Our glass shop moves panes and ceramic slabs between flat stacks and upright racks, today with two or three people and hand-held suckers. We need a hand-guided column manipulator with a vacuum gripper, so that one operator can do it. We expect to take 40 a year.

1. Carry 150 kg. The lightest pane is 20 kg.
2. Take panes from 1,050 × 700 mm to 2,000 × 1,200 mm. Hold the longest at points at least 1.0 m apart, so that thin glass does not sag.
3. Pick up flat panes from 150 to 1,150 mm above the floor. Present them upright with their middle up to 1,350 mm high.
4. Place the pane's middle 1.5 m from the column at all those heights.
5. Swing at least 300° round the column, and turn the pane at least 300° about an upright axis.
6. Stand a pane up from flat, and turn it from lying lengthwise to standing on its short side, gripped up to 75 mm off its middle.
7. Raise and lower a full load at 0.4 m/s or more.
8. When locked, stay put against a 200 N push at the handle.
9. Survive running into the end of a swing with full load at 0.4 m/s.
10. At the low-vacuum alarm, still hold twice the load, also upright (EN 13155). Keep hold if power or air fails. Never let go of a pane that is not set down.
11. Stand on our concrete floor within 650 × 650 mm, and work below 3.5 m.
12. Run from 380 V three-phase on 16 A fuses, and air at 6 bar.
13. Work two shifts indoors, in glass dust.

---

**What the pane asks of the arm**

The pane weighs 1.47 kN. I estimate the gripper at 119 kg, gooseneck 38, elbow bracket 30 and boom with link 34; all are still to be weighed. At 1.9 m reach they put about 6.1 kN m on the column, or 6.5 with the pane upright and faced outward.

An upright pane hangs in front of its support, so a hoist on a single rope would swing out of plumb. The arm must be rigid.

**A boom that keeps the elbow upright**

A lift carriage on a mast would keep its reach at every height. But with rollers 400 mm apart, each pair would press on the mast with 6.5 / 0.4 = 16 kN, over machined ways as long as the travel, in glass dust. A parallelogram needs only four pins. It loses some reach at both ends of the lift, which I accept.

The cups hang 1,704 mm below the boom's tip when flat. The middle pick-up height is 650 mm, so the boom's root goes at 2,340 mm and the boom works about level. It is 980 mm long and moves from -36.5 to +43.5°.

With the elbow out to the side, the load twists the boom by about 2 kN m. Its 127 × 5 tube lets the pane sink 2.4 mm through that twist; a 76 mm tube of the same wall would let it sink 12 mm.

The link above the boom carries up to 31 kN, at the top of the lift with an upright pane fully out. Its ends have opposite threads, so turning its tube sets the elbow plumb.

**A column that does not let the load drift**

The column is a 200 × 12 tube. At 6.1 kN m it leans 1.8 mm per metre at its top; a 150 × 12 tube would lean 4.5, and a leaning elbow axis lets the load wander.

Bending is at most 6.5 kN m / 314 cm³ = 21 N/mm². Repeatedly carrying full loads at full reach from one side to the opposite one ranges the top weld by 2 × 6.5 kN m / 314 cm³ = 41 N/mm², under the 52 it bears without limit. An 8 mm wall would save 33 kg, but range by 58. The gussets taper out at the top, at 39° to the tube, so that they bear 52 as well; blunt ends would bear only 41 (fatigue class 56), which leaves nothing over. The base is 500 mm square, and the most loaded of its eight M20 anchors sees about 7 kN.

**Lifting with two ropes**

An air cylinder on a 280 mm lever would need 12 kN, or about 170 mm bore at 6 bar, and would spring up when relieved of a pane. I use an electric winch with two 6 mm ropes to the boom's tip.

- Load: 3.4 kN m about the boom's root. At the worst angle this is 11.4 kN, or 5.7 per rope. Each breaks at 34 kN.
- Gearbox: 11.4 kN × 56 mm = 640 N m, against 820.
- Motor: 640 / 100 / 0.9 = 7.1 N m, against 9.5 at 3,000 rpm. Its power-off brake holds 14.

Limit switches act 1° beyond the working range, and polyurethane buffers at 2.5°. The gearbox's torque arm rests on a load cell, which also tells whether a pane hangs on the arm.

**Three swivels pushed by hand**

Each swivel is a spindle in two opposed tapered roller bearings, with a lip seal and a locknut. The slew pair has 142 mm between middles and sees 6.5 / 0.142 = 46 kN each. The elbow pair sees about 24 kN, and the tool pair 6 kN.

Spring-applied, air-released disc brakes lock them. At the slew, 3.6 kN on a 132 mm radius gives 475 N m; the elbow has 350 and the tool 95.

End stops act through polyurethane. Thin steel stops pass the blow to wide buffers at slew and tool, so little swing is lost there: 338° remain at the column and 340° at the tool. The elbow's block runs straight against a steel-ringed buffer, which leaves 280°. The stops are sized for a full load at 0.5 m/s, which at the slew is 307 kg × 0.5² / 2 = 38 J.

The gooseneck is an 88.9 × 6 tube. Near its root it sees 2.2 kN m / 30.4 cm³ = 72 N/mm². Each full pane ranges it by about 43; the fatigue of its root welds is still to be worked out.

**Standing the pane up and turning it**

A full upright pane asks about 394 N m at the tilt. An air cylinder of 80 bore would give 343 on its 126 mm lever, after 10% friction; 100 bore gives 536. At the flat end the lever shrinks to 54 mm, which still gives 228 N m against 110 for a pane gripped off its middle.

A rack-and-pinion cylinder of 140 N m turns the frame; a pane 75 mm off its middle asks 110. A crossed roller bearing carries the frame, so the cylinder's shaft only turns it. Shock absorbers of 130 J end both motions; I estimate up to 80 J. Pilot check valves hold both if air fails.

**Cups for small and large panes**

Fixed cups 1.0 m apart would overhang the smallest pane. Four 200 mm cups therefore stand 740 × 400 mm apart, and each side moves out 200 mm on ball guides. Self-locking actuators hold 2.5 kN, more than a pane on edge weighs.

The cups seal 196 mm across. At the 75 kPa alarm they pull 9.05 kN; with friction of 0.5 that holds 4.5 kN along an upright pane, 3.1 times its weight. Two separate circuits each serve a diagonal pair, and either alone holds 1.5 times.

The vacuum valves stay where they are without power. Release needs the operator's button, the controller, and a separate load monitor that must find the arm within 10 kg of empty.

**Making forty a year**

Forty sets do not repay casting patterns. Plates are laser-cut and welded, tubes sawn, and housings, spindles and pins turned. Bearing seats in the boom and pin holes in head and elbow are finished after welding, because welding moves them. Structure is S355; spindles and pins are 42CrMo4; brake discs are stainless 420. The sliding profiles are stock slotted aluminium.

Motor, gearbox, bearings, brakes, cylinders, guides, cups and valves are bought.

**Cables and hoses**

Lines enter through a sealed box at the foot and rise through the hollow slew spindle; the column's length takes up the twist. Control cable and air run through the boom, loop under the elbow and go down the gooseneck. Hoses to the frame cross the tilt on its axis, and spiral hoses follow the cups.

**Assembly and service**

The column is anchored first, then slew unit, head, winch, boom, link, elbow, gooseneck and gripper. The ropes are evened at their turnbuckles. To change a rope, the drum shaft is pushed aside and its drum lifted out. The calipers slide off their discs sideways. The load monitor is taught the empty arm last.

**Check against the brief**

1. Load: 150 kg is met by motor, gearbox and column in the sums above; the gooseneck's welds are open, and a test at 125% follows. The lightest pane is well above the monitor's 10 kg.
2. Pane sizes: met; the cups cover 940 × 600 mm closed, and stand 1,140 mm apart when open.
3. Heights: met; flat 53 to 1,310 mm, upright to 1,539 mm. A long pane is tilted lengthwise, turned with its middle above 1.25 m so that its corner clears the floor, and then lowered.
4. Reach: met; 1.74 m flat at the asked heights, and 1.53 m upright even when faced toward the column.
5. Swing: met; 338° and 340°.
6. Tilt and turn: met in torque, 90° each. Missed on the smallest pane: gripped 75 mm off its middle, the cups reach 300 + 75 = 375 mm, past its edge at 350. They must stand closer, lengthwise too.
7. Speed: met; 0.47 m/s at the top, where it is slowest.
8. Locking: not yet shown; by calculation at least 215 N at the handle at full reach, where the slew is weakest, but dust can lower the pads' friction. A brake test must confirm it, or the slew gets a second caliper.
9. End stops: to be tested; they are sized for 0.5 m/s.
10. Holding: 3.1 times on dry glass, 2.6 gripped 75 mm off its middle, met. Wet glass, at a friction of 0.2 to 0.3, gets only 1.2 to 1.8 upright and needs larger cups or a ledge. Pushing up at the handle with (20 - 10) × 9.81 = 98 N could make the lightest pane seem set down, so the handle's sensors must bar release too. Ceramic slabs, holding time without air, and the release interlock are to be tested.
11. Space: met; 550 mm at the floor with the inlet box, and 3.21 m high on the upper buffers. The floor's strength and thickness must be asked for, to choose the anchors.
12. Supply: met; about 6 A at 380 V, and 6 bar.
13. Two shifts in dust: to be tested; the swivels are sealed, but the cups' ball guides lie open and need bellows, not in the model yet.

Besides the off-centre grip of point 6, the wet grip and the release of point 10 and the bellows of point 13, two needs are still missed, and the model below, which has none of the remedies, is not to be released until all are met. The ropes have no equaliser, and gearbox and drum shaft have no fall arrest behind them. A load arrester with a rope of its own, from head to boom, must catch the boom if any of these fails; its catching force is still to be worked out, and it needs room beside the winch. The swing stops are not sized for more than 0.5 m/s, which a hard push can exceed. Stops and buffers must be sized anew for the fastest push measured at the handle, as 1 m/s would already bring 307 kg × 1² / 2 = 154 J to the slew; larger ones may take some of the swing.

design.py (build123d, millimetres) builds the pieces and their assembly, and ends with product, the parts list, where each made piece names the folder of its shop programs. Its other words: bodies: what moves as one, the first standing still; joins: how the copies of a body hold; joints: a tree, each at 0 in the pose drawn; stops: copies that meet at the end of a range; loops: pins that close a linkage; couples: gears, screws, belts and cables; cables: drawn only; order: each copy with the way it comes from, and how far; show: about six seconds of the product at work; stands: false if it is held, hung or bolted down; mounted: what a wall, door or bench holds; carries: the load of its use; yearly: how many are made in a year; spec: the ratings, loads, sizes and flows of such a product; turn: leaves its place by turning; drives: what moves each axis; tools: tool points with their payload. Part 1 of 6:

FILE: design.py
"""Column manipulator with electric rope lift and a tilting, turning four-cup vacuum gripper."""

import math
from functools import cache
from typing import NamedTuple

from build123d import *


# ---------------------------------------------------------------- pose
LIFT = -3.5  # boom above level
ELBOW = -55.3  # gooseneck from the boom
FACING = -20  # gripper from the boom
TILT = 45  # cups from facing down
TURN = 12  # frame in its own plane
LIFT_RANGE = (-36.5, 43.5)
ELBOW_STOP = 140  # to each side of straight
SPREAD = 200  # stroke of each side
PAYLOAD = 150  # kg, beside the gripper

# ---------------------------------------------------------------- column
BASE_SIDE, BASE_T, ANCHOR_D = 500, 20, 22
ANCHORS = [(a * u, b * v) for u, v in ((200, 110), (110, 200)) for a in (1, -1) for b in (1, -1)]  # M20 floor anchors
COLUMN_D, COLUMN_WALL, COLUMN_LENGTH = 200, 12, 1870
INLET_FROM, INLET_TO, INLET_HALF, INLET_HIGH, INLET_WALL = 165, 285, 48, 80, 3
PORT_D, PORT_Z, PORT_WALL = 45, 40, 16  # the conduit's way into the column
CONDUIT_D, CONDUIT_LENGTH, GLAND_LENGTH, GLAND_SOCKET, GLAND_THREAD, EARTH_GLAND_D = 40, 65, 32, 12, 8, 12  # threads IEC 60423
INLET_LINES = {"motor": (13, 0, -9), "air": (10, 10.5, 0.5), "control": (10, -10.5, 0.5), "encoder": (6.5, -4, 11), "earth": (5, 5, 11)}  # diameter, and place in the gland's insert
GUSSET_T, GUSSET_OUT, GUSSET_HIGH = 10, 325, 300
FLANGE_D, FLANGE_T, FLANGE_BORE, FLANGE_CIRCLE = 260, 20, 162, 232
FLANGE_NECK, FLANGE_SPIGOT, FLANGE_BEVEL = 25, 10, 50  # the weld lies below the screw heads
SEAT_GRIP = 0.04  # interference of the bearing rings


# ---------------------------------------------------------------- the three swivels
class Swivel(NamedTuple):
    """A spindle in two opposed tapered roller bearings; heights from the swivel's origin."""

    bore: int
    outside: int
    width: int
    lower: int  # underside of the lower bearing
    upper: int  # underside of the upper bearing
    shoulder: int  # the lip seal runs here
    seal: int
    nut_d: int
    nut_h: int
    pitch: float
    washer: float  # thickness of the tab washer
    keyway: int  # for its tab

    @property
    def journal(self):  # k5, under the bearing at the shoulder
        return round(self.bore + 0.02, 2)

    @property
    def slide(self):  # g6, under the bearing that the nut sets
        return round(self.bore - 0.02, 2)

    @property
    def seat(self):
        return round(self.outside - SEAT_GRIP - 0.01, 2)


SLEW = Swivel(100, 150, 32, 28, 170, 120, 12, 130, 18, 2, 1.75, 14)  # 32020 X, KM 20, MB 20
KNEE = Swivel(60, 95, 23, 17, 118, 72, 10, 80, 11, 2, 1.5, 10)  # 32012 X, KM 12, MB 12
WRIST = Swivel(50, 80, 20, 14, 98, 60, 8, 70, 11, 1.5, 1.25, 8)  # 32010 X, KM 10, MB 10
TAB_DEPTH = 4  # of the tab washers' keyways
DISC_T, JAW, DEEP_JAW, SPACER_T = 6, 14, 30, 25  # brake discs; a caliper's faces from the middle of its disc; the slew caliper's spacer
SLEW_HIGH, SLEW_RIM_D, SLEW_RIM_T, SLEW_DISC_R, SLEW_STOP_R = 218, 248, 35, 140, 105
SLEW_TOP = SLEW_HIGH + DISC_T / 2 + JAW + SPACER_T  # the head's underside
KNEE_D, KNEE_TOP, KNEE_DISC_R, KNEE_STOP_R = 140, 163, 105, 80
WRIST_D, WRIST_FOOT, WRIST_TOP, WRIST_DISC_R = 104, DISC_T / 2, 128, 85
WRIST_FLANGE_D, WRIST_FLANGE_T, WRIST_SET = 160, 15, 15
WRIST_STOP_AT, WRIST_BRAKE_AT = -70, -20  # the stop round its housing, the caliper round the gripper
NECK_D, NECK_TOP, NECK_FOOT = 84, -5, -75

# ---------------------------------------------------------------- head (x forward, z from its underside)
HEAD_IN, HEAD_T, HEAD_BACK, HEAD_FRONT, HEAD_HIGH = 110, 20, -125, 95, 540
FLOOR_BACK, FLOOR_BORE, FLOOR_NOTCH_X, FLOOR_NOTCH_D = -220, 80, 124, 100  # the lowered boom dips into the notch
SHELF_TOP, SHELF_T, SHELF_FRONT, COVER_BACK = 303, 12, -10, -245
SHEET, BEND = 2, 2  # both covers: thickness and inside radius
PIVOT_X, PIVOT_Z, PIN_GAP = 55, 145, 130
DRUM_Z, DRUM_PITCH_D, DRUM_SHAFT_D, MOTOR_Z, MOTOR_FACE = 480, 112, 55, 415, -190
GEAR_HALF, GEAR_R, GEAR_BACK, GEAR_HUB_D, GEAR_RATIO = 66, 100, -105, 75, 100
WINCH_BEARING = (40, 68, 15)  # 6008-2RS
WINCH_SEAT, DRUM_JOURNAL, DRUM_SLIDE = WINCH_BEARING[1] - 0.02, WINCH_BEARING[0] + 0.02, DRUM_SHAFT_D - 0.02  # N7, m5, and g6 in the gearbox's H7
KEY_W, KEY_H, KEY_DEPTH, KEY_LENGTH = 16, 10, 6, 212  # DIN 6885 B
SHEAVE_X, SHEAVE_Y, SHEAVE_Z, SHEAVE_PITCH_D, LUG_T = 104, 91, 385, 120, 10  # 20 rope diameters, ISO 4308 group M5
KEEPER_AT, KEEPER_D, SHEAVE_ROOM, GUARD_T = (80, 498), 40, 18, 6
ROPE_D, ROPE_Y, TURNBUCKLE, EYE_D, EYE_W = 6, 93, 380, 30, 15  # each compacted rope breaks at 34 kN and carries 5.6
CELL_X, CELL_Y, CELL_H = -130, 66, 50
PLUG_X, PLUG_Y, PLUG_Z, PLUG_NOTCH = -217, 18, 340, (-196, 46)  # the motor's two sockets, and their plugs' way through the shelf
POWER_PLUG, ENCODER_PLUG = (23, 65), (17, 50)  # thread and length
WAY_D, SHELF_WAY = 20, (PLUG_X, 75)  # the load cell's lead passes the shelf
HOSE_WAY_D, HOSE_WAY = 12, (-176, 54)  # the slew brake's hose passes the floor

# Past each end of the lift a limit switch trips, then the boom's two flags land on buffers; steel meets steel only 2.7 degrees beyond these
TO_SWITCH, TO_BUFFER = 1, 2.5
LIFT_STOPS = (LIFT_RANGE[0] - TO_BUFFER, LIFT_RANGE[1] + TO_BUFFER)
LIFT_BUFFER = (50, 20, 10)  # across, high, stud
SHELF_BUFFER_X, FLOOR_BUFFER_X = -40, -57
FLAG_Y, FLAG_T, FLAG_RING_D, FLAG_W, FLAG_BACK, TAIL_TOP = 75, 10, 108, 30, 23, 25
SWITCH_R, SWITCH_DEPTH = 88, 28

# ---------------------------------------------------------------- boom, link, elbow bracket
BOOM, BOOM_D, BOOM_WALL, BOOM_DROP, BOOM_TAIL, BOOM_CAP = 980, 127, 5, 15, 50, 4
HUB_D, HUB_GAP, HUB_MOUTH = 84, 3, 2.5  # the washer lies in the mouth
HUB_HOLE = HUB_D + 0.2
PIVOT_BEARING = (40, 68, 19)  # 32008 X
PIVOT_SEAT, PIVOT_PIN_D = PIVOT_BEARING[1] - SEAT_GRIP, PIVOT_BEARING[0] - 0.02  # the cones slide onto their pins
BOOM_EXIT, BOOM_EXIT_D, BOOM_WAY_Z, BOOM_WAY_D = 895, 32, -52, 26  # where the cables leave and enter
LEVEL_Z, LEVEL_H = 5, 20  # the inclinometer on the boom's tail
LINK_D, LINK_WALL, LINK_START, LINK_PIN_D, BALL_W, BOSS_D, BOSS_PLAY = 60.3, 4, 150, 30, 22, 56, 1
BRACKET_IN, BRACKET_T, KNEE_X, KNEE_Z = 68, 15, 170, -101
ROD_END_THREAD, ROD_END_LENGTH = (30, 2), 110  # ISO 12240-4, from the eye's middle
NOSE_D, NOSE_FROM, LINK_NUT_H = 42, 73, 15  # the plug reaches out to the rod end
CAP_D, CAP_T, PIN_PLAY, PIN_SHORT = 48, 8, 0.04, 0.2  # each pin ends short, so that its caps clamp the plates
TIP_END_D = 25

# ---------------------------------------------------------------- gooseneck (z from the elbow's brake disc)
FOREARM, GOOSE_D, GOOSE_WALL, GOOSE_R, GOOSE_RISE = 700, 88.9, 6, 340, 22
GOOSE_START, GOOSE_CENTRE_Z, WRIST_Z = 72, -343, -774
ROOT_T, CHEEK_T, BELLY_RISE, ROOT_WAY_D = 15, 8, 36, 50
ROOT_TOP = -DEEP_JAW
BELLY_FROM = Vector(45, 0, -185)

# ---------------------------------------------------------------- gripper housing (x right, y to the operator, z from its brake disc)
BOX_LEFT, BOX_RIGHT, BOX_FRONT, BOX_BACK, BOX_FOOT = -62, 92, -55, 170, -370
FACE_T, WEB_T, LID_T = 6, 10, 12
POST, POST_WALL, POST_R, POST_TOP, POST_FOOT = 70, 5, 8, -130, -560
TILT_Y, TILT_Z, TILT_SHAFT_D = BOX_FRONT + POST / 2, -601, 40
BUSH_D, BUSH_LENGTH, BUSH_FLANGE, TRUNNION_BUSH_D = 44, 26, 2, 28  # wrapped bushes ISO 3547
SIDE_BACK = 128
RAM_X, RAM_Y, RAM_Z, RAM_SHUT, RAM_STROKE = (BOX_LEFT + BOX_RIGHT) / 2, 98, -170, 306, 200
RAM_BORE, RAM_SIDE, RAM_REAR = 100, 113.5, -60  # ISO 21287
RAM_FRONT = RAM_REAR + 67 + RAM_STROKE
YOKE_IN, YOKE_T, YOKE_CHEEK_T = 58, 10, 8
CRANK, CRANK_AT, CRANK_PIN_D, TRUNNION_D = 146, 60, 20, 25  # 90 degrees take 196 of the stroke; the rod eye's thread keeps the piston 2 off either cap
BACK_FOOT = -340
BOARD_W, BOARD_H, BOARD_T, BOARD_Y, BOARD_Z, SPACER = 90, 120, 1.6, 70, -295, 8
BOARD_HOLES = [(a * (BOARD_W / 2 - 5), b * (BOARD_H / 2 - 5)) for a in (1, -1) for b in (1, -1)]
BOARD_SOCKETS = {"supply": (-18, 52), "island": (14, 52), "vacuum 1": (-38, 37), "vacuum 2": (-38, 15), "spread": (-38, -5),
                 "stop": (38, 34), "force": (38, 16), "buttons": (38, -10), "grips": (38, -36), "warning": (-38, -23), "release": (-38, -40)}
WEB_WAY, WEB_SLOT, LID_WAY = (28, -180), (84, 26), (60, 24)  # cable ways in the right web and the lid
WIDE_WAY_D, LEFT_WAY, COVER_WAYS = 32, (-8, -335), [(135, z) for z in (-165, -215)]  # those in the left web and the side cover
HANDLE_D, HANDLE_WALL, HANDLE_X, HANDLE_Y, HANDLE_TOP, HANDLE_FOOT = 25, 2, 183, 216, 139, -409
BEND_R, SOCKET = 22, 16  # the handle's corner pieces
GRIP_D, GRIP_X, SPINE_T, SPINE_W = 16, 122, 20, 70
SENSORS_Z, SENSOR_T = (-120, -295), 20
PANEL_X, PANEL_T, PANEL_TOP, PANEL_FOOT = 90, 3, 118, -365  # 48 of finger room round each grip
SPINE_Y = BOX_BACK + FACE_T + SENSOR_T
PANEL_Y = SPINE_Y + SPINE_W
BUTTON_X, BUTTONS_Z = 67, (88, -116, -222, -316)
UNIT_X, UNITS_Z = -52, {"beacon": 85, "gauge 1": 25, "gauge 2": -35, "stop": -130, "release": -215}  # on the panel's far half
UNIT_DEPTH = 30
SPINE_WAY = (236, -178)  # the leads of stop and release pass the spine
TANK_X, TANK_Z, TANK_D, TANK_LENGTH, TANK_OFF = 45, -207, 50, 200, 29

# ---------------------------------------------------------------- cradle and cup frame (z back from the cups' faces)
AXIS_Z, CRADLE_Z, CRADLE_T, CRADLE_CHEEK_T = 228, 180, 20, 12
CRADLE_LEFT, CRADLE_RIGHT, CRADLE_END = -52, 64, 84
TURN_BEARING, RING_Z = (55, 120, 15), 185  # crossed roller bearing, and the floor of its recess
ROTARY_W, ROTARY_H, ROTARY_HALF, ROTARY_PILOT, ROTARY_SHAFT_D = 99, 110, 205, 90, 30
ROTARY_Z = CRADLE_Z + CRADLE_T
SHOCK_D, SHOCK_LENGTH, SHOCK_NOSE, SHOCK_Y, SHOCK_Z, SHOCK_EAR = 25, 107, -19, 112, 184, 18  # length and nose with the adaptor on
ADAPTOR_D, ADAPTOR_LENGTH, ADAPTOR_SOCKET, SHOCK_NUT_H = 30, 35, 12, 8
MOUNT_W, MOUNT_T, MOUNT_FROM, TILT_LUG_LENGTH = 40, 25, 37, 50  # flat bar for the tilt's absorbers, and where it or its nut begins behind their noses
FLAT_SHOCK_R, UPRIGHT_NOSE, SHOCK_SLANT = 125, (-22, 125), 30  # from the tilt axis
TURN_BLOCK, TURN_PORT_X, TURN_PORT_Y, TURN_PORTS_Z = (32, 60, 40), -22, -50, (-10, 10)  # the turn's check valves and their push-in fittings
TURN_LUG = (25, 20, 70)
HOSE_GUIDE = (65, 50, 5)  # angle: foot, leg, wall
BEAM_Y, BEAM_W, BEAM_H, BEAM_WALL, BEAM_R, BEAM_HALF, FRAME_Z = 122, 50, 60, 6, 9, 290, 84
PLATE_Z, PLATE_T, PLATE_X, EAR_X = FRAME_Z + BEAM_H / 2, 12, 170, 260
GUIDE_H, GUIDE_HALF, GUIDE_PITCH, CARRIAGE_X = 30, 280, 120, 195  # size 20 ball guide
RAIL_SEAT, RAIL_SEAT_DEPTH, BEAM_DOWEL, BEAM_DOWELS_X = 20.1, 0.5, (6, 18), (-200, 110)
SLEEVE, SLEEVE_WALL, SLEEVE_R, SLEEVE_LENGTH, SLEEVE_BORE = 50, 5, 3, 110, 40.4
PROFILE, SLOT, CORE_D, LIP_UNDER = 40, 8.2, 6.8, 15.7  # 40 x 40, slot 8
SLEEVE_CLAMP = (SLEEVE - SLEEVE_BORE) / 2  # the wall that the profile is screwed to
NOTCH_W, NOTCH_DEPTH, WASHER_T = 6, 7, 4
SLIDER_X, SLIDER_LENGTH, SLIDER_W, SLIDER_H, SLIDER_NECK = -215, 80, 15, 19, 7.4
GUIDE_Y = BEAM_W / 2 - RAIL_SEAT_DEPTH
OFFSET = GUIDE_Y + GUIDE_H + SLEEVE / 2
RAIL_X, RAIL_HALF = 320, 285
INNER_X = RAIL_X - PROFILE / 2
PROFILE_END = CARRIAGE_X + SLEEVE_LENGTH / 2
PROFILES_Y = (-BEAM_Y - OFFSET, BEAM_Y - OFFSET)  # of the left side; the right side is the same, turned half round
CUP_D, CUP_BACK_D, CUP_X, CUP_Y, TAB_T, STEM_TOP = 200, 160, 370, 200, 6, 126
BACK_Z = FRAME_Z + PROFILE / 2
JACK_Y, JACK_Z, JACK_D, JACK_NOSE, JACK_TAIL, LUG_X = 70, 146, 36, -225, 140, -306  # the spread actuators

PITCH = {3: 0.5, 4: 0.7, 5: 0.8, 6: 1, 8: 1.25, 10: 1.5, 12: 1.75, SHOCK_D: 1.5}
CLEARANCE = {3: 3.4, 4: 4.5, 5: 5.5, 6: 6.6, 8: 9, 10: 11, 12: 13.5}
CAP, BUTTON, SUNK = "ISO4762", "ISO7380", "ISO10642"
HEADS = {CAP: {3: 5.5, 4: 7, 5: 8.5, 6: 10, 8: 13, 10: 16, 12: 18}, BUTTON: {4: 7.6, 5: 9.5, 6: 10.5, 8: 14}}
UP, DOWN = (Align.CENTER, Align.CENTER, Align.MIN), (Align.CENTER, Align.CENTER, Align.MAX)
X, Y, Z = Vector(1, 0, 0), Vector(0, 1, 0), Vector(0, 0, 1)
ADD, CUT = Mode.ADD, Mode.SUBTRACT
FLIP, HALF_TURN = Rot(180, 0, 0), Rot(0, 0, 180)


def sin(degrees):
    return math.sin(math.radians(degrees))


def cos(degrees):
    return math.cos(math.radians(degrees))


def seat(x, y, z, out):
    """A place whose z points out of the work."""
    return Location(Plane((x, y, z), x_dir=Y if abs(out.X) > 0.9 else X, z_dir=out))


def circle_of(count, d, z, out, first=0):
    return [seat(d / 2 * cos(first + 360 * k / count), d / 2 * sin(first + 360 * k / count), z, out) for k in range(count)]


def side_plane(y):
    """Sketch in x and z; it extrudes from y toward -y."""
    return Plane.XZ.offset(-y)


def meeting_angle(radius, width, d):
    """Between the middle of a radial bar and a round stop on this radius, when they touch."""
    return math.degrees(math.asin((width + d) / 2 / radius))


def on_boom(lift, x, z):
    """A point of the head, as the boom sees it at this lift."""
    x, z = x - PIVOT_X, z - PIVOT_Z
    return x * cos(lift) + z * sin(lift), z * cos(lift) - x * sin(lift)


# ---------------------------------------------------------------- where the groups stand
AT_COLUMN = Pos(0, 0, BASE_T)
AT_INLET = AT_COLUMN * Rot(0, 0, 45)
AT_SLEW = Pos(0, 0, BASE_T + COLUMN_LENGTH + FLANGE_NECK + FLANGE_T)
AT_HEAD = AT_SLEW * Pos(0, 0, SLEW_TOP)
AT_ROOT = AT_HEAD * Pos(PIVOT_X, 0, PIVOT_Z)
AT_BOOM = AT_ROOT * Rot(0, -LIFT, 0)
AT_LINK = AT_ROOT * Pos(0, 0, PIN_GAP) * Rot(0, -LIFT, 0)
AT_TIP = AT_ROOT * Pos(BOOM * cos(LIFT), 0, BOOM * sin(LIFT))
AT_KNEE = AT_TIP * Pos(KNEE_X, 0, KNEE_Z)
AT_FORE = AT_KNEE * Rot(0, 0, ELBOW)
AT_WRIST = AT_FORE * Pos(FOREARM, 0, WRIST_Z) * Rot(0, 0, WRIST_SET)
AT_TOOL = Pos(AT_WRIST.position) * Rot(0, 0, FACING)
AT_CRADLE = AT_TOOL * Pos(0, TILT_Y, TILT_Z) * Rot(-TILT, 0, 0) * Pos(0, 0, -AXIS_Z)
AT_FRAME = AT_CRADLE * Rot(0, 0, TURN)
SIDES = (AT_FRAME, AT_FRAME * HALF_TURN)
AT_DRUM = AT_HEAD * Pos(0, 0, DRUM_Z)
ALONG_Y = Rot(-90, 0, 0)  # lays a turned piece's axis along +y
ALONG_X = Rot(0, 90, 0)
BOTH_ENDS = (ALONG_Y, HALF_TURN * ALONG_Y)

SLEW_BRAKE = Rot(0, 0, 180) * Pos(SLEW_DISC_R, 0, -SPACER_T - JAW) * FLIP  # on the head
KNEE_BRAKE = Rot(0, 0, 90) * Pos(KNEE_DISC_R, 0, 0) * FLIP  # on the gooseneck's root
AT_BRAKE_POST = Rot(0, 0, WRIST_BRAKE_AT)
WRIST_BRAKE = AT_BRAKE_POST * Pos(WRIST_DISC_R + 4, 0, 0)  # on the gripper, so that its hose crosses no joint
BRAKE_POST_R, BRAKE_POST_T, BRAKE_PLATE_T = 70, 20, 8
ACTUATOR_X, ACTUATOR_D, ACTUATOR_END = 14, 56, 78  # of the two large calipers
SMALL_ACTUATOR_X, SMALL_ACTUATOR_D = 8, 36

# Each swivel ends on polyurethane. The stops are rated for a full load that arrives at 0.5 m/s: 38 J at the slew, 35 J at the elbow and 15 J at the tool.
# That shortens a slew buffer by 10.5 of its 46 (23%, 7 kN), and squeezes the elbow's sleeve, between its pin and its steel ring, by at most 6 of its 20 wall (30%, 12 kN)
SLEW_DOWEL, KNEE_DOWEL, COLLAR = (25, 40), (20, 50), (36, 10)
SLEW_BUFFER = (30, 50, 8)  # across, long, stud
KNEE_BUFFER, WRIST_BUFFER, KNEE_RING_D = (60, 25), (50, 25), 70  # sleeves: across, high
SLEW_DOWEL_HOLE, KNEE_DOWEL_HOLE, LEVER_BORE = SLEW_DOWEL[0] - SEAT_GRIP, KNEE_DOWEL[0] - SEAT_GRIP, SLEW_DOWEL[0] + 0.05  # the lever is reamed E8
LEVER_X, LEVER_W, LEVER_T, LEVER_HUB_D, LEVER_TAIL, LEVER_PLAY = -150, 24, 20, 52, 50, 1  # the slew's stop lever swings under the head's floor
LEVER_GRIP, SLEW_BUFFER_Z, SLEW_LUG = LEVER_W / 2 + SLEW_BUFFER[1] - 0.5, -17, (36, 34)  # each buffer is squeezed by 0.5
BRIDGE, BRIDGE_GAP = (30, 98), (56, 22)  # the slew caliper's spacer, and the lever's way through it
KNEE_FLANGE_D, KNEE_FLANGE_T, KNEE_FLAT_X = 110, 22, -42  # a flat on the elbow spindle's flange makes room for the buffer
SLEW_TEE, WRIST_TEE, TEE_FOOT = (25, 100, 16, 33), (20, 54, 10, 32), 8  # thickness, length of the foot, width and height of the post
KNEE_BLOCK = (58, 88, 25)  # radii and height
FIN_T, FIN_FRONT, FIN_TOP, FIN_TABS, FIN_TAB, FIN_BOLT, STOP_LUG_T = 10, 58, -13, (88, 148), 24, (108, -45), 20
FIN_GRIP = FIN_T / 2 + WRIST_BUFFER[1] - 0.5  # each sleeve is squeezed by 0.5
SLEW_STOP = 180 - meeting_angle(SLEW_STOP_R, SLEW_TEE[2], LEVER_W)
KNEE_BLOCK_HALF = 180 - ELBOW_STOP - meeting_angle(KNEE_STOP_R, 0, KNEE_RING_D)
WRIST_STOP = 180 - math.degrees(math.atan2(FIN_T / 2, FIN_FRONT)) - meeting_angle(math.hypot(FIN_T / 2, FIN_FRONT), WRIST_TEE[2], 0)
AT_SLEW_TEE = Pos(99.5, 0, SLEW_HIGH + DISC_T)
SLEW_BUFFERS = [seat(LEVER_X - LEVER_TAIL, s * LEVER_GRIP, SLEW_BUFFER_Z, Y * -s) for s in (-1, 1)]
AT_WRIST_TEE = Rot(0, 0, WRIST_STOP_AT) * Pos(FIN_FRONT, 0, -DISC_T / 2) * FLIP
SLEW_NIPPLE, KNEE_NIPPLE, WRIST_NIPPLE = (Rot(0, 0, a) * seat(d / 2, 0, z, X) for a, d, z in ((90, COLUMN_D, 115), (0, KNEE_D, 80), (315, WRIST_D, 62)))
NIPPLE_D = 8


def rope_rise(lift):
    """Seen from the tip pin. Each rope comes from under its drum and over its sheave; in a high lift it runs clear of the sheave, between lug and guard."""
    x, z = PIVOT_X + BOOM * cos(lift), PIVOT_Z + BOOM * sin(lift)
    wheels = ((SHEAVE_X, SHEAVE_Z, SHEAVE_PITCH_D / 2), (0, DRUM_Z, -DRUM_PITCH_D / 2))
    return max(math.degrees(math.atan2(v - z, x - u) + math.asin(r / math.hypot(v - z, x - u))) for u, v, r in wheels)


ROPE_RISE = rope_rise(LIFT)
ROPE_ARM = sum(BOOM * sin(rope_rise(lift) + lift) for lift in (*LIFT_RANGE, LIFT, LIFT)) / 4  # about the boom's root
AT_ROPES = [AT_TIP * Pos(0, s * ROPE_Y, 0) * HALF_TURN * Rot(0, -ROPE_RISE, 0) for s in (-1, 1)]

# The tilt cylinder swings on its trunnions and points at the crank pin.
CRANK_Y, CRANK_Z = CRANK * cos(CRANK_AT), AXIS_Z + CRANK * sin(CRANK_AT)
_reach = Vector(0, TILT_Y + CRANK * cos(CRANK_AT - TILT) - RAM_Y, TILT_Z + CRANK * sin(CRANK_AT - TILT) - RAM_Z)
RAM_OUT = _reach.length - RAM_SHUT
TILT_LEVER = CRANK * cos(90 - CRANK_AT)  # with the pane upright, where it asks most
AT_RAM = AT_TOOL * Pos(RAM_X, RAM_Y, RAM_Z) * Location(Plane((0, 0, 0), x_dir=X, z_dir=_reach))

GOOSE_BEND = Vector(FOREARM - GOOSE_R - GOOSE_R * sin(GOOSE_RISE), 0, GOOSE_CENTRE_Z + GOOSE_R * cos(GOOSE_RISE))
GOOSE_WAY = Vector(cos(GOOSE_RISE), 0, sin(GOOSE_RISE))
GOOSE_FIRST = (GOOSE_BEND.X - GOOSE_START) / cos(GOOSE_RISE)
GOOSE_FROM = GOOSE_BEND - GOOSE_WAY * GOOSE_FIRST
GOOSE_LAST = GOOSE_CENTRE_Z - (WRIST_Z + WRIST_TOP + 5)
AT_WALL = Location(Plane(GOOSE_FROM - GOOSE_WAY * CHEEK_T, x_dir=Y, z_dir=GOOSE_WAY))

GUIDES = [Pos(0, y, FRAME_Z) * Pos(0, -GUIDE_Y, 0) * Rot(90, 0, 0) for y in (-BEAM_Y, BEAM_Y)]  # z away from the beam
PROFILES = [Pos(0, y, FRAME_Z) * Rot(90, 0, 0) for y in PROFILES_Y]
CORNERS = [Pos(-INNER_X, y - PROFILE / 2, FRAME_Z) for y in PROFILES_Y]
CUPS = [Pos(-CUP_X, y, 0) for y in (-CUP_Y, CUP_Y)]
HOSE_ELBOWS = [cup * Pos(0, 0, STEM_TOP) * Rot(0, 0, way) for cup, way in zip(CUPS, (90, -90))]
AT_LUG = Pos(LUG_X + TAB_T, JACK_Y, BACK_Z) * HALF_TURN
AT_SLIDER = Pos(SLIDER_X, PROFILES_Y[1], PLATE_Z)
TRUNNIONS = [seat(BOX_LEFT, RAM_Y, RAM_Z, -X), seat(BOX_RIGHT, RAM_Y, RAM_Z, X)]
AT_TILT_SHAFT = seat(CRADLE_RIGHT + CRADLE_CHEEK_T, 0, AXIS_Z, X)
AT_BOARD = seat(BOX_RIGHT + SPACER, BOARD_Y, BOARD_Z, X)
HANDLE_CORNERS = [Location(Plane((a * HANDLE_X, HANDLE_Y, z), x_dir=X * -a, z_dir=Z * b)) for a in (-1, 1) for z, b in ((HANDLE_TOP, -1), (HANDLE_FOOT, 1))]
FITTINGS = {"island": (44, -165), "ejector 1": (-26, -270), "ejector 2": (-1, -270), "valve 1": (24, -270), "valve 2": (49, -270)}  # x, z behind the front plate
AT_FITTING = {name: Pos(x, BOX_FRONT + FACE_T, z) for name, (x, z) in FITTINGS.items()}
FRONT_MOUNTS = [seat(RAM_X + x, BOX_FRONT + FACE_T, z, Y) for x in (-60, 60) for z in (-105, -322)]  # cable ties
HEAD_MOUNTS = [seat(10, -HEAD_IN, PIVOT_Z + z, Y) for z in (30, -30)]
AT_TANKS = [Pos(s * TANK_X, BOX_BACK + FACE_T, TANK_Z) for s in (-1, 1)]
AT_SENSORS = [Pos(0, 0, z) for z in SENSORS_Z]
AT_BUTTONS = [Pos(BUTTON_X, PANEL_Y + PANEL_T, z) for z in BUTTONS_Z]
AT_UNIT = {name: seat(UNIT_X, PANEL_Y, z, Y) for name, z in UNITS_Z.items()}
SWITCH_ANGLES = (LIFT_RANGE[1] + TO_SWITCH + meeting_angle(SWITCH_R, FLAG_W, 0) - FLAG_BACK,  # from straight down: the far flag's finger trips the one, the near flag's tail the other
                 LIFT_RANGE[0] - TO_SWITCH - meeting_angle(SWITCH_R, 2 * TAIL_TOP, 0) - 90)
SWITCH_AT = [(round(PIVOT_X + SWITCH_R * sin(a)), round(PIVOT_Z - SWITCH_R * cos(a))) for a in SWITCH_ANGLES]
AT_SWITCHES = [Pos(x, s * HEAD_IN, z) * way for (x, z), s, way in zip(SWITCH_AT, (1, -1), (Location(), FLIP))]
SHELF_BUFFERS = [seat(SHELF_BUFFER_X, s * FLAG_Y, SHELF_TOP - SHELF_T, -Z) for s in (-1, 1)]
FLOOR_BUFFERS = [seat(FLOOR_BUFFER_X, s * FLAG_Y, HEAD_T, Z) for s in (-1, 1)]
BASE_EARTH, HEAD_EARTH = Pos(135, 35, 0) * Rot(0, 0, 90), Pos(-100, -35, HEAD_T)
EARTHS = (AT_INLET * BASE_EARTH, AT_HEAD * HEAD_EARTH)
AT_GLAND, AT_EARTH_GLAND = seat(INLET_FROM, 0, PORT_Z, -X), seat(184, INLET_HALF, 25, Y)
AT_LEVEL = seat(0, 0, LEVEL_Z, -X)  # on a boom cap
AT_HEAD_UNITS = [Pos(-145, y, HEAD_T) for y in (-70, 70)]
AT_SERVICE = Pos(-152, -HEAD_IN - HEAD_T, 162)
AT_COVER_WAYS = [seat(x, SIDE_BACK, z, Y) for x, z in COVER_WAYS]
AT_SHOCKS = [seat(SHOCK_NOSE, s * SHOCK_Y, SHOCK_Z, X) for s in (1, -1)]
# The tilt's absorbers stand on the post. The one for flat lies along its lug's path, the one for upright within 20 degrees of its land's.
FLAT_SHOCK = Pos(BOX_RIGHT + MOUNT_W / 2, 0, 0) * Rot(SHOCK_SLANT, 0, 0) * Pos(0, FLAT_SHOCK_R, 0)
UPRIGHT_SHOCK = Pos(BOX_RIGHT - MOUNT_W / 2, *UPRIGHT_NOSE) * Rot(SHOCK_SLANT - 90, 0, 0)
TILT_SHOCKS = [Pos(0, TILT_Y, TILT_Z) * at for at in (FLAT_SHOCK, UPRIGHT_SHOCK)]
AT_BACK_MOUNT, AT_SIDE_MOUNT = TILT_SHOCKS[0] * Pos(0, 0, MOUNT_FROM + SHOCK_NUT_H), TILT_SHOCKS[1] * Pos(0, 0, MOUNT_FROM)
AT_TILT_LUG = Pos(CRADLE_RIGHT + CRADLE_CHEEK_T, 0, AXIS_Z) * Rot(SHOCK_SLANT, 0, 0) * Pos(0, FLAT_SHOCK_R, -TURN_LUG[0] / 2) * ALONG_X
AT_LAND = Pos(0, 0, AXIS_Z) * Rot(90, 0, 0) * UPRIGHT_SHOCK
TURN_LUGS = [Rot(0, 0, -end) * Pos(SHOCK_NOSE - TURN_LUG[0] / 2, s * SHOCK_Y, PLATE_Z + PLATE_T) for end, s in ((0, 1), (90, -1))]
GUIDE_X = CRADLE_LEFT - CRADLE_CHEEK_T - HOSE_GUIDE[0]
AT_HOSE_GUIDE = Pos(GUIDE_X, 0, ROTARY_Z + 1)
AT_TURN_BLOCK = Pos(-ROTARY_W / 2, 140, ROTARY_Z + 42)  # behind the left cheek, where a hand reaches its fittings
AT_CHEEK_MOUNT = seat(CRADLE_LEFT - CRADLE_CHEEK_T, 0, AXIS_Z, -X)  # a cable tie holds the turn's hoses on the tilt axis
AT_END_PORT = seat(-28, -ROTARY_HALF, ROTARY_Z + 82, -Y)
SPLITTER_Y, SPLITTER_Z = 12, 14  # its two channels
AT_SPLITTER = Pos(-112, 116, PLATE_Z + PLATE_T)  # it stays beside the cradle through the whole turn


# ---------------------------------------------------------------- screws: class 10.9, all set with medium threadlocker
class Screws(NamedTuple):
    """A set of like screws: each seat is under a head, and grip is what it passes before its thread."""

    kind: str
    d: int
    length: int
    grip: float
    seats: list

    def on(self, *places):
        return self._replace(seats=[p * s for p in places for s in self.seats])

    def copies(self, *places):
        return [s * make_screw(self.kind, self.d, self.length) for s in self.on(*places).seats]

    def threads(self, depth=None):
        deep = self.grip + depth if depth else self.length + 1
        return [thread(self.d, (s * Pos(0, 0, -self.grip)).position, (s * Pos(0, 0, -deep)).position) for s in self.seats]


def thread(d, start, end, male=False, pitch=None):
    return {"male": male, "d": d, "pitch": pitch or PITCH[d], "from": list(start), "to": list(end)}


HEAD_OUT, BRACKET_OUT = HEAD_IN + HEAD_T, BRACKET_IN + BRACKET_T
INLET_SCREWS = Screws(CAP, 6, 16, 5, [seat(205, y, 5, Z) for y in (-60, 60)])
LID_SCREWS = Screws(BUTTON, 4, 12, INLET_WALL, [seat(x, -INLET_HALF - INLET_WALL, z, -Y) for x in (INLET_FROM + 13, INLET_TO - 13) for z in (14, 70)])
COLUMN_SCREWS = Screws(CAP, 12, 35, FLANGE_T, circle_of(8, FLANGE_CIRCLE, -FLANGE_T, -Z, 22.5))
EARTH_SCREW = Screws(CAP, 6, 12, 1, [seat(0, 0, 1, Z)])
SLEW_STOP_SCREWS = Screws(SUNK, 8, 30, TEE_FOOT + DISC_T, [seat(0, y, TEE_FOOT, Z) for y in (-39, -19, 19, 39)])
STOP_SCREWS = Screws(SUNK, 8, 25, DISC_T, [seat(78, y, DISC_T / 2, Z) for y in (-10, 10)])
WRIST_STOP_SCREWS = Screws(SUNK, 8, 14, DISC_T, [seat(0, y, -DISC_T, -Z) for y in (-17, 17)])
BUFFER_SCREW = Screws(CAP, 12, 120, 2 * (FIN_GRIP + STOP_LUG_T), [seat(-FIN_GRIP - STOP_LUG_T, *FIN_BOLT, -X)])
SLEW_DISC_SCREWS = Screws(SUNK, 6, 16, DISC_T, circle_of(6, 176, SLEW_HIGH + DISC_T, Z, 30))
FLOOR_SCREWS = Screws(SUNK, 12, 45, HEAD_T, circle_of(8, 140, HEAD_T, Z, 22.5))
CALIPER_HOLES = [(10, y) for y in (-40, 40)]
BRAKE_SCREWS = Screws(CAP, 8, 35, ROOT_T, [seat(x, y, DEEP_JAW + ROOT_T, Z) for x, y in CALIPER_HOLES])
SLEW_BRAKE_SCREWS = Screws(SUNK, 8, 65, HEAD_T + SPACER_T, [seat(x, y, -JAW - SPACER_T - HEAD_T, -Z) for x, y in CALIPER_HOLES])
WRIST_BRAKE_SCREWS = Screws(CAP, 6, 35, 2 * JAW, [seat(22, y, JAW, Z) for y in (-21, 21)])
WINCH_CAP_SCREWS = Screws(SUNK, 5, 16, 6, [seat(a * 33, b * 33, 6, Z) for a in (1, -1) for b in (1, -1)])
LUG_AT = ((72, 350), (72, 415))
LUG_SCREWS = Screws(SUNK, 10, 30, HEAD_T, [seat(x, s * HEAD_OUT, z, Y * s) for s in (-1, 1) for x, z in LUG_AT])
KEEPER_SCREWS = Screws(BUTTON, 6, 30, GUARD_T + SHEAVE_ROOM, [seat(0, 0, SHEAVE_ROOM / 2 + GUARD_T, Z)])
TIE_SCREWS = Screws(SUNK, 5, 30, HEAD_T, [seat(0, 0, -HEAD_T, -Z)])
SWITCH_SCREWS = Screws(SUNK, 5, 30, HEAD_T, [seat(-20, HEAD_T, z, Y) for z in (-12, 12)])
MOTOR_SCREWS = Screws(CAP, 8, 25, 12, [seat(MOTOR_FACE - 12, 72.5 * cos(a), MOTOR_Z + 72.5 * sin(a), -X) for a in (45, 135, 225, 315)])
CELL_SCREW = Screws(CAP, 12, 30, 16, [seat(CELL_X, CELL_Y, SHELF_TOP + CELL_H + 16, Z)])
COVER_SCREWS = Screws(BUTTON, 5, 12, SHEET, [seat(x, s * HEAD_OUT, SHELF_TOP - SHELF_T / 2, Y * s) for s in (-1, 1) for x in (-220, -145)])
SERVICE_SCREWS = Screws(BUTTON, 4, 10, SHEET, [seat(0, SHEET, z, Y) for z in (-42, 42)])
UNIT_SCREWS = Screws(CAP, 5, 35, HEAD_T, [seat(0, y, -HEAD_T, -Z) for y in (-15, 15)])
LEVEL_SCREWS = Screws(CAP, 4, 25, LEVEL_H, [seat(x, 0, LEVEL_H, Z) for x in (-18, 18)])
PIN_SCREW = Screws(SUNK, 10, 30, CAP_T, [seat(0, 0, CAP_T, Z)])
KNEE_DISC_SCREWS = Screws(SUNK, 6, 20, DISC_T, circle_of(4, 127, -DISC_T / 2, -Z, 45))
KNEE_CAP_SCREWS = Screws(SUNK, 5, 16, 6, circle_of(4, 115, KNEE_TOP + 6, Z, 45))
ROOT_SCREWS = Screws(CAP, 12, 35, ROOT_T, circle_of(4, 86, ROOT_TOP - ROOT_T, -Z, 45))
GOOSE_SCREWS = Screws(CAP, 10, 30, WRIST_FLANGE_T, circle_of(6, 134, WRIST_TOP + WRIST_FLANGE_T, Z, 10))
WRIST_DISC_SCREWS = Screws(SUNK, 6, 20, DISC_T, circle_of(4, 92, -DISC_T / 2, -Z, WRIST_STOP_AT + 45))
NECK_SCREWS = Screws(CAP, 8, 30, LID_T, circle_of(6, 64, NECK_FOOT - LID_T, -Z))
NECK_PLUG = Screws(BUTTON, 8, 10, 0, [Rot(0, 0, 300) * seat(NECK_D / 2, 0, -30, X)])  # shuts the hole that a bar holds the spindle by
SMALL_PLUGS = Screws(BUTTON, 5, 8, 0, [Rot(0, 0, a) * seat(NECK_D / 2, 0, -58, X) for a in (270, 330)])  # and those of its transport lock
FITTING_SCREWS = Screws(BUTTON, 5, 16, FACE_T, [seat(0, -FACE_T, z, -Y) for z in (-32, 32)])
MOUNT_SCREWS = Screws(BUTTON, 5, 16, FACE_T, [seat(0, 0, -FACE_T, -Z)])
TANK_SCREWS = Screws(CAP, 5, 10, 4, [seat(0, 4, z, Y) for z in (-117, 117)])
YOKE_SCREWS = Screws(SUNK, 10, 25, YOKE_T, [seat(a * 44.5, b * 44.5, RAM_REAR - YOKE_T, -Z) for a in (1, -1) for b in (1, -1)])
TRUNNION_SCREWS = Screws(CAP, 5, 12, 5, circle_of(3, 38, 5, Z, 90))
BACK_SCREWS = Screws(BUTTON, 5, 16, FACE_T, [seat(x, BOX_BACK + FACE_T, z, Y) for x in (BOX_LEFT + WEB_T / 2, BOX_RIGHT - WEB_T / 2) for z in (-105, -215, -325)])
SIDE_SCREWS = Screws(BUTTON, 5, 8, SHEET, [seat(BOX_RIGHT + POST + SHEET, TILT_Y, z, X) for z in (-160, -320, -480)])
BOARD_SCREWS = Screws(CAP, 3, 6, BOARD_T, [seat(x, y, BOARD_T, Z) for x, y in BOARD_HOLES])
SENSOR_SCREWS = Screws(SUNK, 6, 16, FACE_T, [seat(x, BOX_BACK, z, -Y) for x in (-12, 12) for z in (-12, 12)])
SPINE_SCREWS = Screws(CAP, 8, 80, SPINE_W, [seat(0, PANEL_Y, z, Y) for z in (-26, 26)])
HANDLE_SCREWS = Screws(BUTTON, 6, 40, HANDLE_D, [seat(0, HANDLE_Y, HANDLE_TOP + HANDLE_D / 2, Z), seat(0, HANDLE_Y, HANDLE_FOOT - HANDLE_D / 2, -Z)])
PANEL_SCREWS = Screws(BUTTON, 5, 12, PANEL_T, [seat(0, PANEL_Y + PANEL_T, z, Y) for z in (70, -60, -207, -350)])
BUTTON_SCREWS = Screws(BUTTON, 4, 12, PANEL_T, [seat(0, -PANEL_T, z, -Y) for z in (-20, 20)])
TILT_SHAFT_SCREWS = Screws(SUNK, 8, 20, 12, circle_of(6, 70, 12, Z))
ROTARY_SCREWS = Screws(CAP, 8, 35, CRADLE_T, [seat(x, y, CRADLE_Z, -Z) for x in (-32, 32) for y in (-68, 68)])
TURN_BLOCK_SCREWS = Screws(CAP, 5, 40, TURN_BLOCK[0], [seat(-TURN_BLOCK[0], y, 0, -X) for y in (-18, 18)])
CHEEK_TIE_SCREW = Screws(SUNK, 5, 20, CRADLE_CHEEK_T, [seat(0, 0, -CRADLE_CHEEK_T, -Z)])
RING_SCREWS = Screws(CAP, 5, 25, TURN_BEARING[2], circle_of(8, 105, RING_Z - TURN_BEARING[2], -Z, 22.5))
HUB_SCREWS = Screws(SUNK, 5, 65, RING_Z - TURN_BEARING[2] - PLATE_Z, circle_of(8, 65, PLATE_Z, -Z, 22.5))
BEAM_SCREWS = Screws(CAP, 6, 20, PLATE_T, [seat(x, 0, BEAM_H / 2 + PLATE_T, Z) for x in (-240, -155, -65, 65, 155)])
SLIDER_SCREWS = Screws(CAP, 6, 20, PLATE_T, [seat(x, 0, PLATE_T, Z) for x in (-30, -10, 10, 30)])
GUIDE_SCREWS = Screws(CAP, 5, 16, 9, [seat(k * GUIDE_PITCH, 0, 9, Z) for k in range(-2, 3)])
CARRIAGE_SCREWS = Screws(CAP, 5, 55, SLEEVE, [seat(CARRIAGE_X + x, y, SLEEVE / 2, Z) for x in (-25, 25) for y in (-16, 16)])
SLEEVE_SCREWS = Screws(BUTTON, 8, 16, SLEEVE_CLAMP, [seat(CARRIAGE_X + x, -PROFILE / 2 - SLEEVE_CLAMP, 0, -Y) for x in (-40, 40)])
RAIL_SCREWS = Screws(BUTTON, 8, 60, PROFILE + WASHER_T, [seat(-RAIL_X - PROFILE / 2 - WASHER_T, y, FRAME_Z, -X) for y in PROFILES_Y])
CORNER_SCREWS = Screws(CAP, 8, 16, TAB_T, [seat(TAB_T, -36, 0, X), seat(36, -TAB_T, 0, -Y)])
CUP_SCREWS = Screws(CAP, 8, 16, TAB_T, [seat(CUP_X - RAIL_X, y, BACK_Z + TAB_T, Z) for y in (-18, 18)])
ROD_LUG_SCREWS = Screws(CAP, 8, 16, TAB_T, [seat(RAIL_X + LUG_X + TAB_T, y, TAB_T, Z) for y in (-20, 20)])
JACK_SCREWS = Screws(CAP, 6, 16, 4, [seat(x, JACK_Y + y, PLATE_Z + PLATE_T + 4, Z) for x in (JACK_NOSE - 15, JACK_TAIL + 15) for y in (-16, 16)])
SPLITTER_SCREWS = Screws(CAP, 5, 35, 25, [seat(x, 0, 25, Z) for x in (-14, 14)])
BEAMS = [way * Pos(0, BEAM_Y, FRAME_Z) for way in (HALF_TURN, Location())]
WINCH_CAPS = [Pos(0, 0, DRUM_Z) * way * Pos(0, 0, HEAD_OUT) for way in BOTH_ENDS]
BEAM_DOWELS = [Pos(x, 0, BEAM_H / 2 + PLATE_T - BEAM_DOWEL[1]) for x in BEAM_DOWELS_X]
TIP_PIN_HALF = ROPE_Y + EYE_W / 2 + 0.5


# ---------------------------------------------------------------- features that many pieces share
def rod(d, start, end, mode=ADD, at=Location()):
    """A cylinder along z of the place, from one height to another."""
    with Locations(at * Pos(0, 0, min(start, end))):
        Cylinder(d / 2, abs(end - start), align=UP, mode=mode)


def block(x0, x1, y0, y1, z0, z1, mode=ADD):
    with Locations((x0, y0, z0)):
        Box(x1 - x0, y1 - y0, z1 - z0, align=Align.MIN, mode=mode)


def drill(screws):
    """Clearance holes, countersunk for countersunk heads."""
    d, rim = CLEARANCE[screws.d], 2.24 * screws.d + 0.1
    with Locations(*[s * Pos(0, 0, 0.5) for s in screws.seats]):
        Cylinder(d / 2, screws.grip + 0.5, align=DOWN, mode=CUT)
    if screws.kind == SUNK:
        with Locations(*screws.seats):
            Cone(d / 2, rim / 2, (rim - d) / 2, align=DOWN, mode=CUT)


def tap(screws, through=None):
    """Tapped holes: through so much metal, or blind with the tap drill running on below."""
    d, pitch = screws.d, PITCH[screws.d]
    deep = through or math.ceil(screws.length - screws.grip + 2 * pitch)
    with Locations(*[s * Pos(0, 0, 0.5 - screws.grip) for s in screws.seats]):
        Cylinder(d / 2, deep + 0.5, align=DOWN, mode=CUT)
    if not through:
        core, run_on = round(d - pitch + 0.01, 1) / 2, math.ceil(2 * pitch)
        with Locations(*[s * Pos(0, 0, -screws.grip - deep) for s in screws.seats]):
            Cylinder(core, run_on, align=DOWN, mode=CUT)
            with Locations((0, 0, -run_on)):
                Cone(0, core, 0.6 * core, align=DOWN, mode=CUT)


def bought_threads(screws, depth=None):
    tap(screws, through=depth or screws.length - screws.grip + 1)


def turned(points, edge=0.0):
    """Half section through (diameter, height) points, with its outside square corners broken by edge."""
    corners = [Vector(d / 2, 0, z) for d, z in points]
    sense = sum(a.cross(b).Y for a, b in zip(corners, corners[1:] + corners[:1]))
    outline = []
    for before, here, after in zip(corners[-1:] + corners[:-1], corners, corners[1:] + corners[:1]):
        come, go = here - before, after - here
        if edge and here.X > 0 and abs(come.dot(go)) < 1e-6 and come.cross(go).Y * sense > 0 and min(come.length, go.length) > 2.4 * edge:
            outline += [here - come.normalized() * edge, here + go.normalized() * edge]
        else:
            outline.append(here)
    return Face(Wire.make_polygon(outline))


def ring(bore, d, start, end, edge=0.0):
    return turned([(bore, start), (d, start), (d, end), (bore, end)], edge)


def plate_outline(points):
    """A polygon through (x, y) or (x, y, corner radius)."""
    corners, turns, edges = [Vector(*p[:2]) for p in points], [], []
    for before, here, after, point in zip(corners[-1:] + corners[:-1], corners, corners[1:] + corners[:1], points):
        come, go = (here - before).normalized(), (after - here).normalized()
        cut = sum(point[2:]) * math.tan(math.radians(come.get_angle(go)) / 2)
        turns.append((here - come * cut, come, here + go * cut))
    for (start, way, end), (following, _, _) in zip(turns, turns[1:] + turns[:1]):
        edges += [Edge.make_tangent_arc(start, way, end)] if start != end else []
        edges.append(Edge.make_line(end, following))
    face = Face(Wire(edges))
    return face if face.normal_at().Z > 0 else -face


def holes(d, *places):
    with Locations(*places):
        Circle(d / 2, mode=CUT)


def spindle_end(swivel, way):
    """From the shoulder outward: the first bearing's seat, the sliding seat of the second, a relief, and the locknut's thread."""
    first, last = (swivel.lower, swivel.upper + swivel.width)[::way]
    d, groove, step = swivel.bore, swivel.bore - 1.5 * swivel.pitch, first + swivel.width * way
    return [(swivel.journal, first), (swivel.journal, step), (swivel.slide, step), (swivel.slide, last - 5 * way), (groove, last - 5 * way), (groove, last - way), (d, last - way),
            (d, last + (swivel.nut_h + 5) * way)]


def tab_keyway(swivel, way):
    """Its middle, and its length: it runs from under the bearing out through the spindle's end."""
    length = swivel.nut_h + swivel.keyway + 9
    return spindle_end(swivel, way)[-1][1] + (swivel.keyway / 2 - length / 2) * way, length


def cut_tab_keyway(swivel, way):
    middle, length = tab_keyway(swivel, way)
    with BuildSketch(Plane.YZ.offset(swivel.bore / 2 - TAB_DEPTH)) as sketch:
        with Locations((0, middle)):
            SlotOverall(length, swivel.keyway, rotation=90)
    extrude(sketch.sketch, amount=TAB_DEPTH + 1, mode=CUT)

def housing_bore(swivel, bottom, top):
    """Both bearing seats with the shoulder between them, from the top down."""
    d, through = swivel.seat, swivel.outside - 10
    return [(d, top), (d, swivel.upper), (through, swivel.upper), (through, swivel.lower + swivel.width), (d, swivel.lower + swivel.width), (d, bottom)]


# ================================================================ column
def make_base_plate():
    with BuildPart() as part:
        with BuildSketch():
            RectangleRounded(BASE_SIDE, BASE_SIDE, 30)
            holes(ANCHOR_D, *ANCHORS, (0, 0))  # the middle one drains the column
        extrude(amount=-BASE_T)
        tap(INLET_SCREWS, through=BASE_T)
        tap(EARTH_SCREW.on(BASE_EARTH), through=BASE_T)
    return part.part


def make_column_tube():
    with BuildPart() as part:
        revolve(ring(COLUMN_D - 2 * COLUMN_WALL, COLUMN_D, 0, COLUMN_LENGTH), Axis.Z)
        rod(PORT_D, 0, COLUMN_D, CUT, seat(0, 0, PORT_Z, X))
    return part.part


def make_gusset():
    """It tapers out at 39 degrees to the tube, so that its upper end (class 71) bears a range of 52 N/mm2 for ever."""
    inner = COLUMN_D / 2
    with BuildPart() as part:
        with BuildSketch(side_plane(GUSSET_T / 2)):
            add(plate_outline([(inner + 12, 0), (GUSSET_OUT, 0), (GUSSET_OUT, 25, 20), (inner + 3, GUSSET_HIGH), (inner, GUSSET_HIGH), (inner, 12)]))
        extrude(amount=GUSSET_T)
    return part.part


def make_column_flange():
    """A weld-neck flange. Its bevel takes a butt weld through the tube's whole wall, made from outside with the spigot as backing: 21 N/mm2 at the arm's 6.5 kN m.
    Slewing ranges that by 41, under the 52 that such a weld (class 71) bears for ever. Each screw has room for a tool 32 across."""
    spigot, root, foot = COLUMN_D - 2 * COLUMN_WALL - 0.5, COLUMN_D - 2 * COLUMN_WALL + 1, -FLANGE_T - FLANGE_NECK
    bevel = round((COLUMN_D - root) / 2 * math.tan(math.radians(FLANGE_BEVEL)))
    with BuildPart() as part:
        revolve(turned([(FLANGE_BORE, foot - FLANGE_SPIGOT), (spigot, foot - FLANGE_SPIGOT), (spigot, foot), (root, foot), (COLUMN_D, foot + bevel), (COLUMN_D, -FLANGE_T - 3), (COLUMN_D + 6, -FLANGE_T),
                        (FLANGE_D, -FLANGE_T), (FLANGE_D, 0), (FLANGE_BORE, 0)], 1), Axis.Z)
        drill(COLUMN_SCREWS)
    return part.part


# ================================================================ slew unit
def make_slew_housing():
    spigot, rim = FLANGE_BORE - 0.5, SLEW_HIGH - SLEW_RIM_T
    with BuildPart() as part:
        revolve(turned([(spigot, -5), (spigot, 0), (FLANGE_D, 0), (FLANGE_D, FLANGE_T), (COLUMN_D, FLANGE_T), (COLUMN_D, rim), (SLEW_RIM_D, rim), (SLEW_RIM_D, SLEW_HIGH),
                        *housing_bore(SLEW, -5, SLEW_HIGH)], 1), Axis.Z)
        tap(COLUMN_SCREWS, through=FLANGE_T)
        tap(SLEW_DISC_SCREWS)
        tap(SLEW_STOP_SCREWS.on(AT_SLEW_TEE))
        rod(NIPPLE_D, -COLUMN_D / 2, 0, CUT, SLEW_NIPPLE)
    return part.part


def make_slew_spindle():
    top, spigot, flange, end = SLEW.upper + SLEW.width, FLOOR_BORE - 0.5, 166, spindle_end(SLEW, -1)
    with BuildPart() as part:
        revolve(turned([(60, SLEW_TOP + 6), (spigot, SLEW_TOP + 6), (spigot, SLEW_TOP), (flange, SLEW_TOP), (flange, SLEW_TOP - 28), (SLEW.shoulder, SLEW_TOP - 28),
                        (SLEW.shoulder, top), *end, (60, end[-1][1])], 1), Axis.Z)
        tap(FLOOR_SCREWS.on(Pos(0, 0, SLEW_TOP)), through=28)
        cut_tab_keyway(SLEW, -1)
    return part.part


def make_slew_disc():
    with BuildPart() as part:
        revolve(ring(SLEW.outside + 2, 2 * SLEW_DISC_R, SLEW_HIGH, SLEW_HIGH + DISC_T), Axis.Z)
        drill(SLEW_DISC_SCREWS)
        drill(SLEW_STOP_SCREWS.on(AT_SLEW_TEE))
    return part.part


def tee(thick, length, post, high):
    """A stop's section: a post on a foot."""
    half = [(length / 2, 0), (length / 2, TEE_FOOT), (post / 2, TEE_FOOT, 2), (post / 2, high, 1)]
    return Plane.YZ.offset(-thick / 2) * plate_outline(half + [(-y, *rest) for y, *rest in reversed(half)])


def make_slew_stop():
    with BuildPart() as part:
        extrude(tee(*SLEW_TEE), SLEW_TEE[0], dir=X)
        drill(SLEW_STOP_SCREWS)
    return part.part


def make_stop_lever():
    """The tee meets its round nose, and its tail shortens one of two buffers: a thin stop with a long stroke."""
    nose, tail = -LEVER_X - SLEW_STOP_R, -LEVER_TAIL - SLEW_BUFFER[0] / 2
    with BuildPart() as part:
        with BuildSketch(Plane.XY.offset(-LEVER_PLAY)):
            add(plate_outline([(nose, -LEVER_W / 2), (nose, LEVER_W / 2), (tail, LEVER_W / 2, 3), (tail, -LEVER_W / 2, 3)]))
            Circle(LEVER_HUB_D / 2)
            with Locations((nose, 0)):
                Circle(LEVER_W / 2)
            holes(LEVER_BORE, (0, 0))
        extrude(amount=-LEVER_T)
    return part.part


def make_buffer_lug():
    wide, high = SLEW_LUG
    with BuildPart() as part:
        with BuildSketch(side_plane(STOP_LUG_T / 2)):
            add(plate_outline([(-wide / 2, 0), (-wide / 2, -high, 10), (wide / 2, -high, 10), (wide / 2, 0)]))
            holes(SLEW_BUFFER[2], (0, SLEW_BUFFER_Z))
        extrude(amount=STOP_LUG_T)
    return part.part


def make_brake_spacer():
    """It bridges the stop lever, and keeps it on its pin."""
    (wide, long), (gap, deep), x, top = BRIDGE, BRIDGE_GAP, CALIPER_HOLES[0][0], -JAW - SPACER_T
    with BuildPart() as part:
        block(x - wide / 2, x + wide / 2, -long / 2, long / 2, top, -JAW)
        block(x - wide / 2, x + wide / 2, -gap / 2, gap / 2, top, top + deep, CUT)
        drill(SLEW_BRAKE_SCREWS)
    return part.part


# ================================================================ head
def make_head_floor():
    with BuildPart() as part:
        with BuildSketch():
            add(plate_outline([(FLOOR_BACK, -HEAD_IN, 20), (HEAD_FRONT, -HEAD_IN), (HEAD_FRONT, HEAD_IN), (FLOOR_BACK, HEAD_IN, 20)]))
            holes(FLOOR_NOTCH_D, (FLOOR_NOTCH_X, 0))
            holes(FLOOR_BORE, (0, 0))
            holes(SLEW_DOWEL_HOLE, (LEVER_X, 0))
            holes(LIFT_BUFFER[2], (FLOOR_BUFFER_X, -FLAG_Y), (FLOOR_BUFFER_X, FLAG_Y))
            holes(HOSE_WAY_D, HOSE_WAY)
        extrude(amount=HEAD_T)
        drill(FLOOR_SCREWS)
        drill(UNIT_SCREWS.on(*AT_HEAD_UNITS))
        drill(SLEW_BRAKE_SCREWS.on(SLEW_BRAKE))
        tap(EARTH_SCREW.on(HEAD_EARTH), through=HEAD_T)
    return part.part


def head_plate(side):
    with BuildPart() as part:
        with BuildSketch(side_plane(HEAD_OUT if side > 0 else -HEAD_IN)):
            add(plate_outline([(HEAD_BACK, 0), (HEAD_FRONT, 0, 25), (HEAD_FRONT, HEAD_HIGH, 25), (HEAD_BACK, HEAD_HIGH, 25)]))
            holes(PIVOT_BEARING[0], (PIVOT_X, PIVOT_Z))
            holes(LINK_PIN_D, (PIVOT_X, PIVOT_Z + PIN_GAP))
            holes(WINCH_SEAT, (0, DRUM_Z))
        extrude(amount=HEAD_T)
        drill(LUG_SCREWS)
        tap(WINCH_CAP_SCREWS.on(*WINCH_CAPS), through=HEAD_T)
        drill(SWITCH_SCREWS.on(*AT_SWITCHES))
        drill(TIE_SCREWS.on(*HEAD_MOUNTS))
    return part.part


def make_near_head_plate():
    return head_plate(-1)


def make_far_head_plate():
    return head_plate(1)


def make_head_shelf():
    back, wide, step = COVER_BACK + SHEET + 1, HEAD_OUT - SHEET, HEAD_BACK - 1
    half = [(SHELF_FRONT, HEAD_IN), (step, HEAD_IN), (step, wide), (back, wide, 4), (back, PLUG_NOTCH[1], 4), (*PLUG_NOTCH, 10)]
    with BuildPart() as part:
        with BuildSketch(Plane.XY.offset(SHELF_TOP)):
            add(plate_outline(half + [(x, -y, *corner) for x, y, *corner in reversed(half)]))
            holes(CELL_SCREW.d, (CELL_X, CELL_Y))
            holes(LIFT_BUFFER[2], (SHELF_BUFFER_X, -FLAG_Y), (SHELF_BUFFER_X, FLAG_Y))
            holes(WAY_D, SHELF_WAY)
        extrude(amount=-SHELF_T)
        tap(COVER_SCREWS)
    return part.part


def link_boss(inside):
    """The rod end's ball finds its own place between two bosses, whatever the weldment's width."""
    face = BALL_W / 2 + BOSS_PLAY
    with BuildPart() as part:
        revolve(ring(LINK_PIN_D, BOSS_D, face + 3, inside), Axis.Z)
        revolve(ring(LINK_PIN_D, 38, face, face + 3), Axis.Z)
    return part.part


def make_head_boss():
    return link_boss(HEAD_IN)


def make_rear_cover():
    with BuildPart() as part:
        with BuildSketch(Plane.XY.offset(HEAD_T + 7)):
            add(plate_outline([(HEAD_BACK - 1, -HEAD_OUT), (COVER_BACK, -HEAD_OUT, BEND + SHEET), (COVER_BACK, HEAD_OUT, BEND + SHEET), (HEAD_BACK - 1, HEAD_OUT), (HEAD_BACK - 1, HEAD_OUT - SHEET),
                               (COVER_BACK + SHEET, HEAD_OUT - SHEET, BEND), (COVER_BACK + SHEET, SHEET - HEAD_OUT, BEND), (HEAD_BACK - 1, SHEET - HEAD_OUT)]))
        extrude(amount=SHELF_TOP - HEAD_T - 7)
        with BuildSketch(side_plane(HEAD_OUT - 7)):
            add(plate_outline([(COVER_BACK, HEAD_T + 7), (COVER_BACK, HEAD_T, BEND + SHEET), (-185, HEAD_T), (-185, HEAD_T + SHEET), (COVER_BACK + SHEET, HEAD_T + SHEET, BEND), (COVER_BACK + SHEET, HEAD_T + 7)]))
        extrude(amount=2 * (HEAD_OUT - 7))
        drill(COVER_SCREWS)
        drill(SERVICE_SCREWS.on(AT_SERVICE))
        rod(22, -1, SHEET + 1, CUT, AT_SERVICE * ALONG_Y)
    return part.part
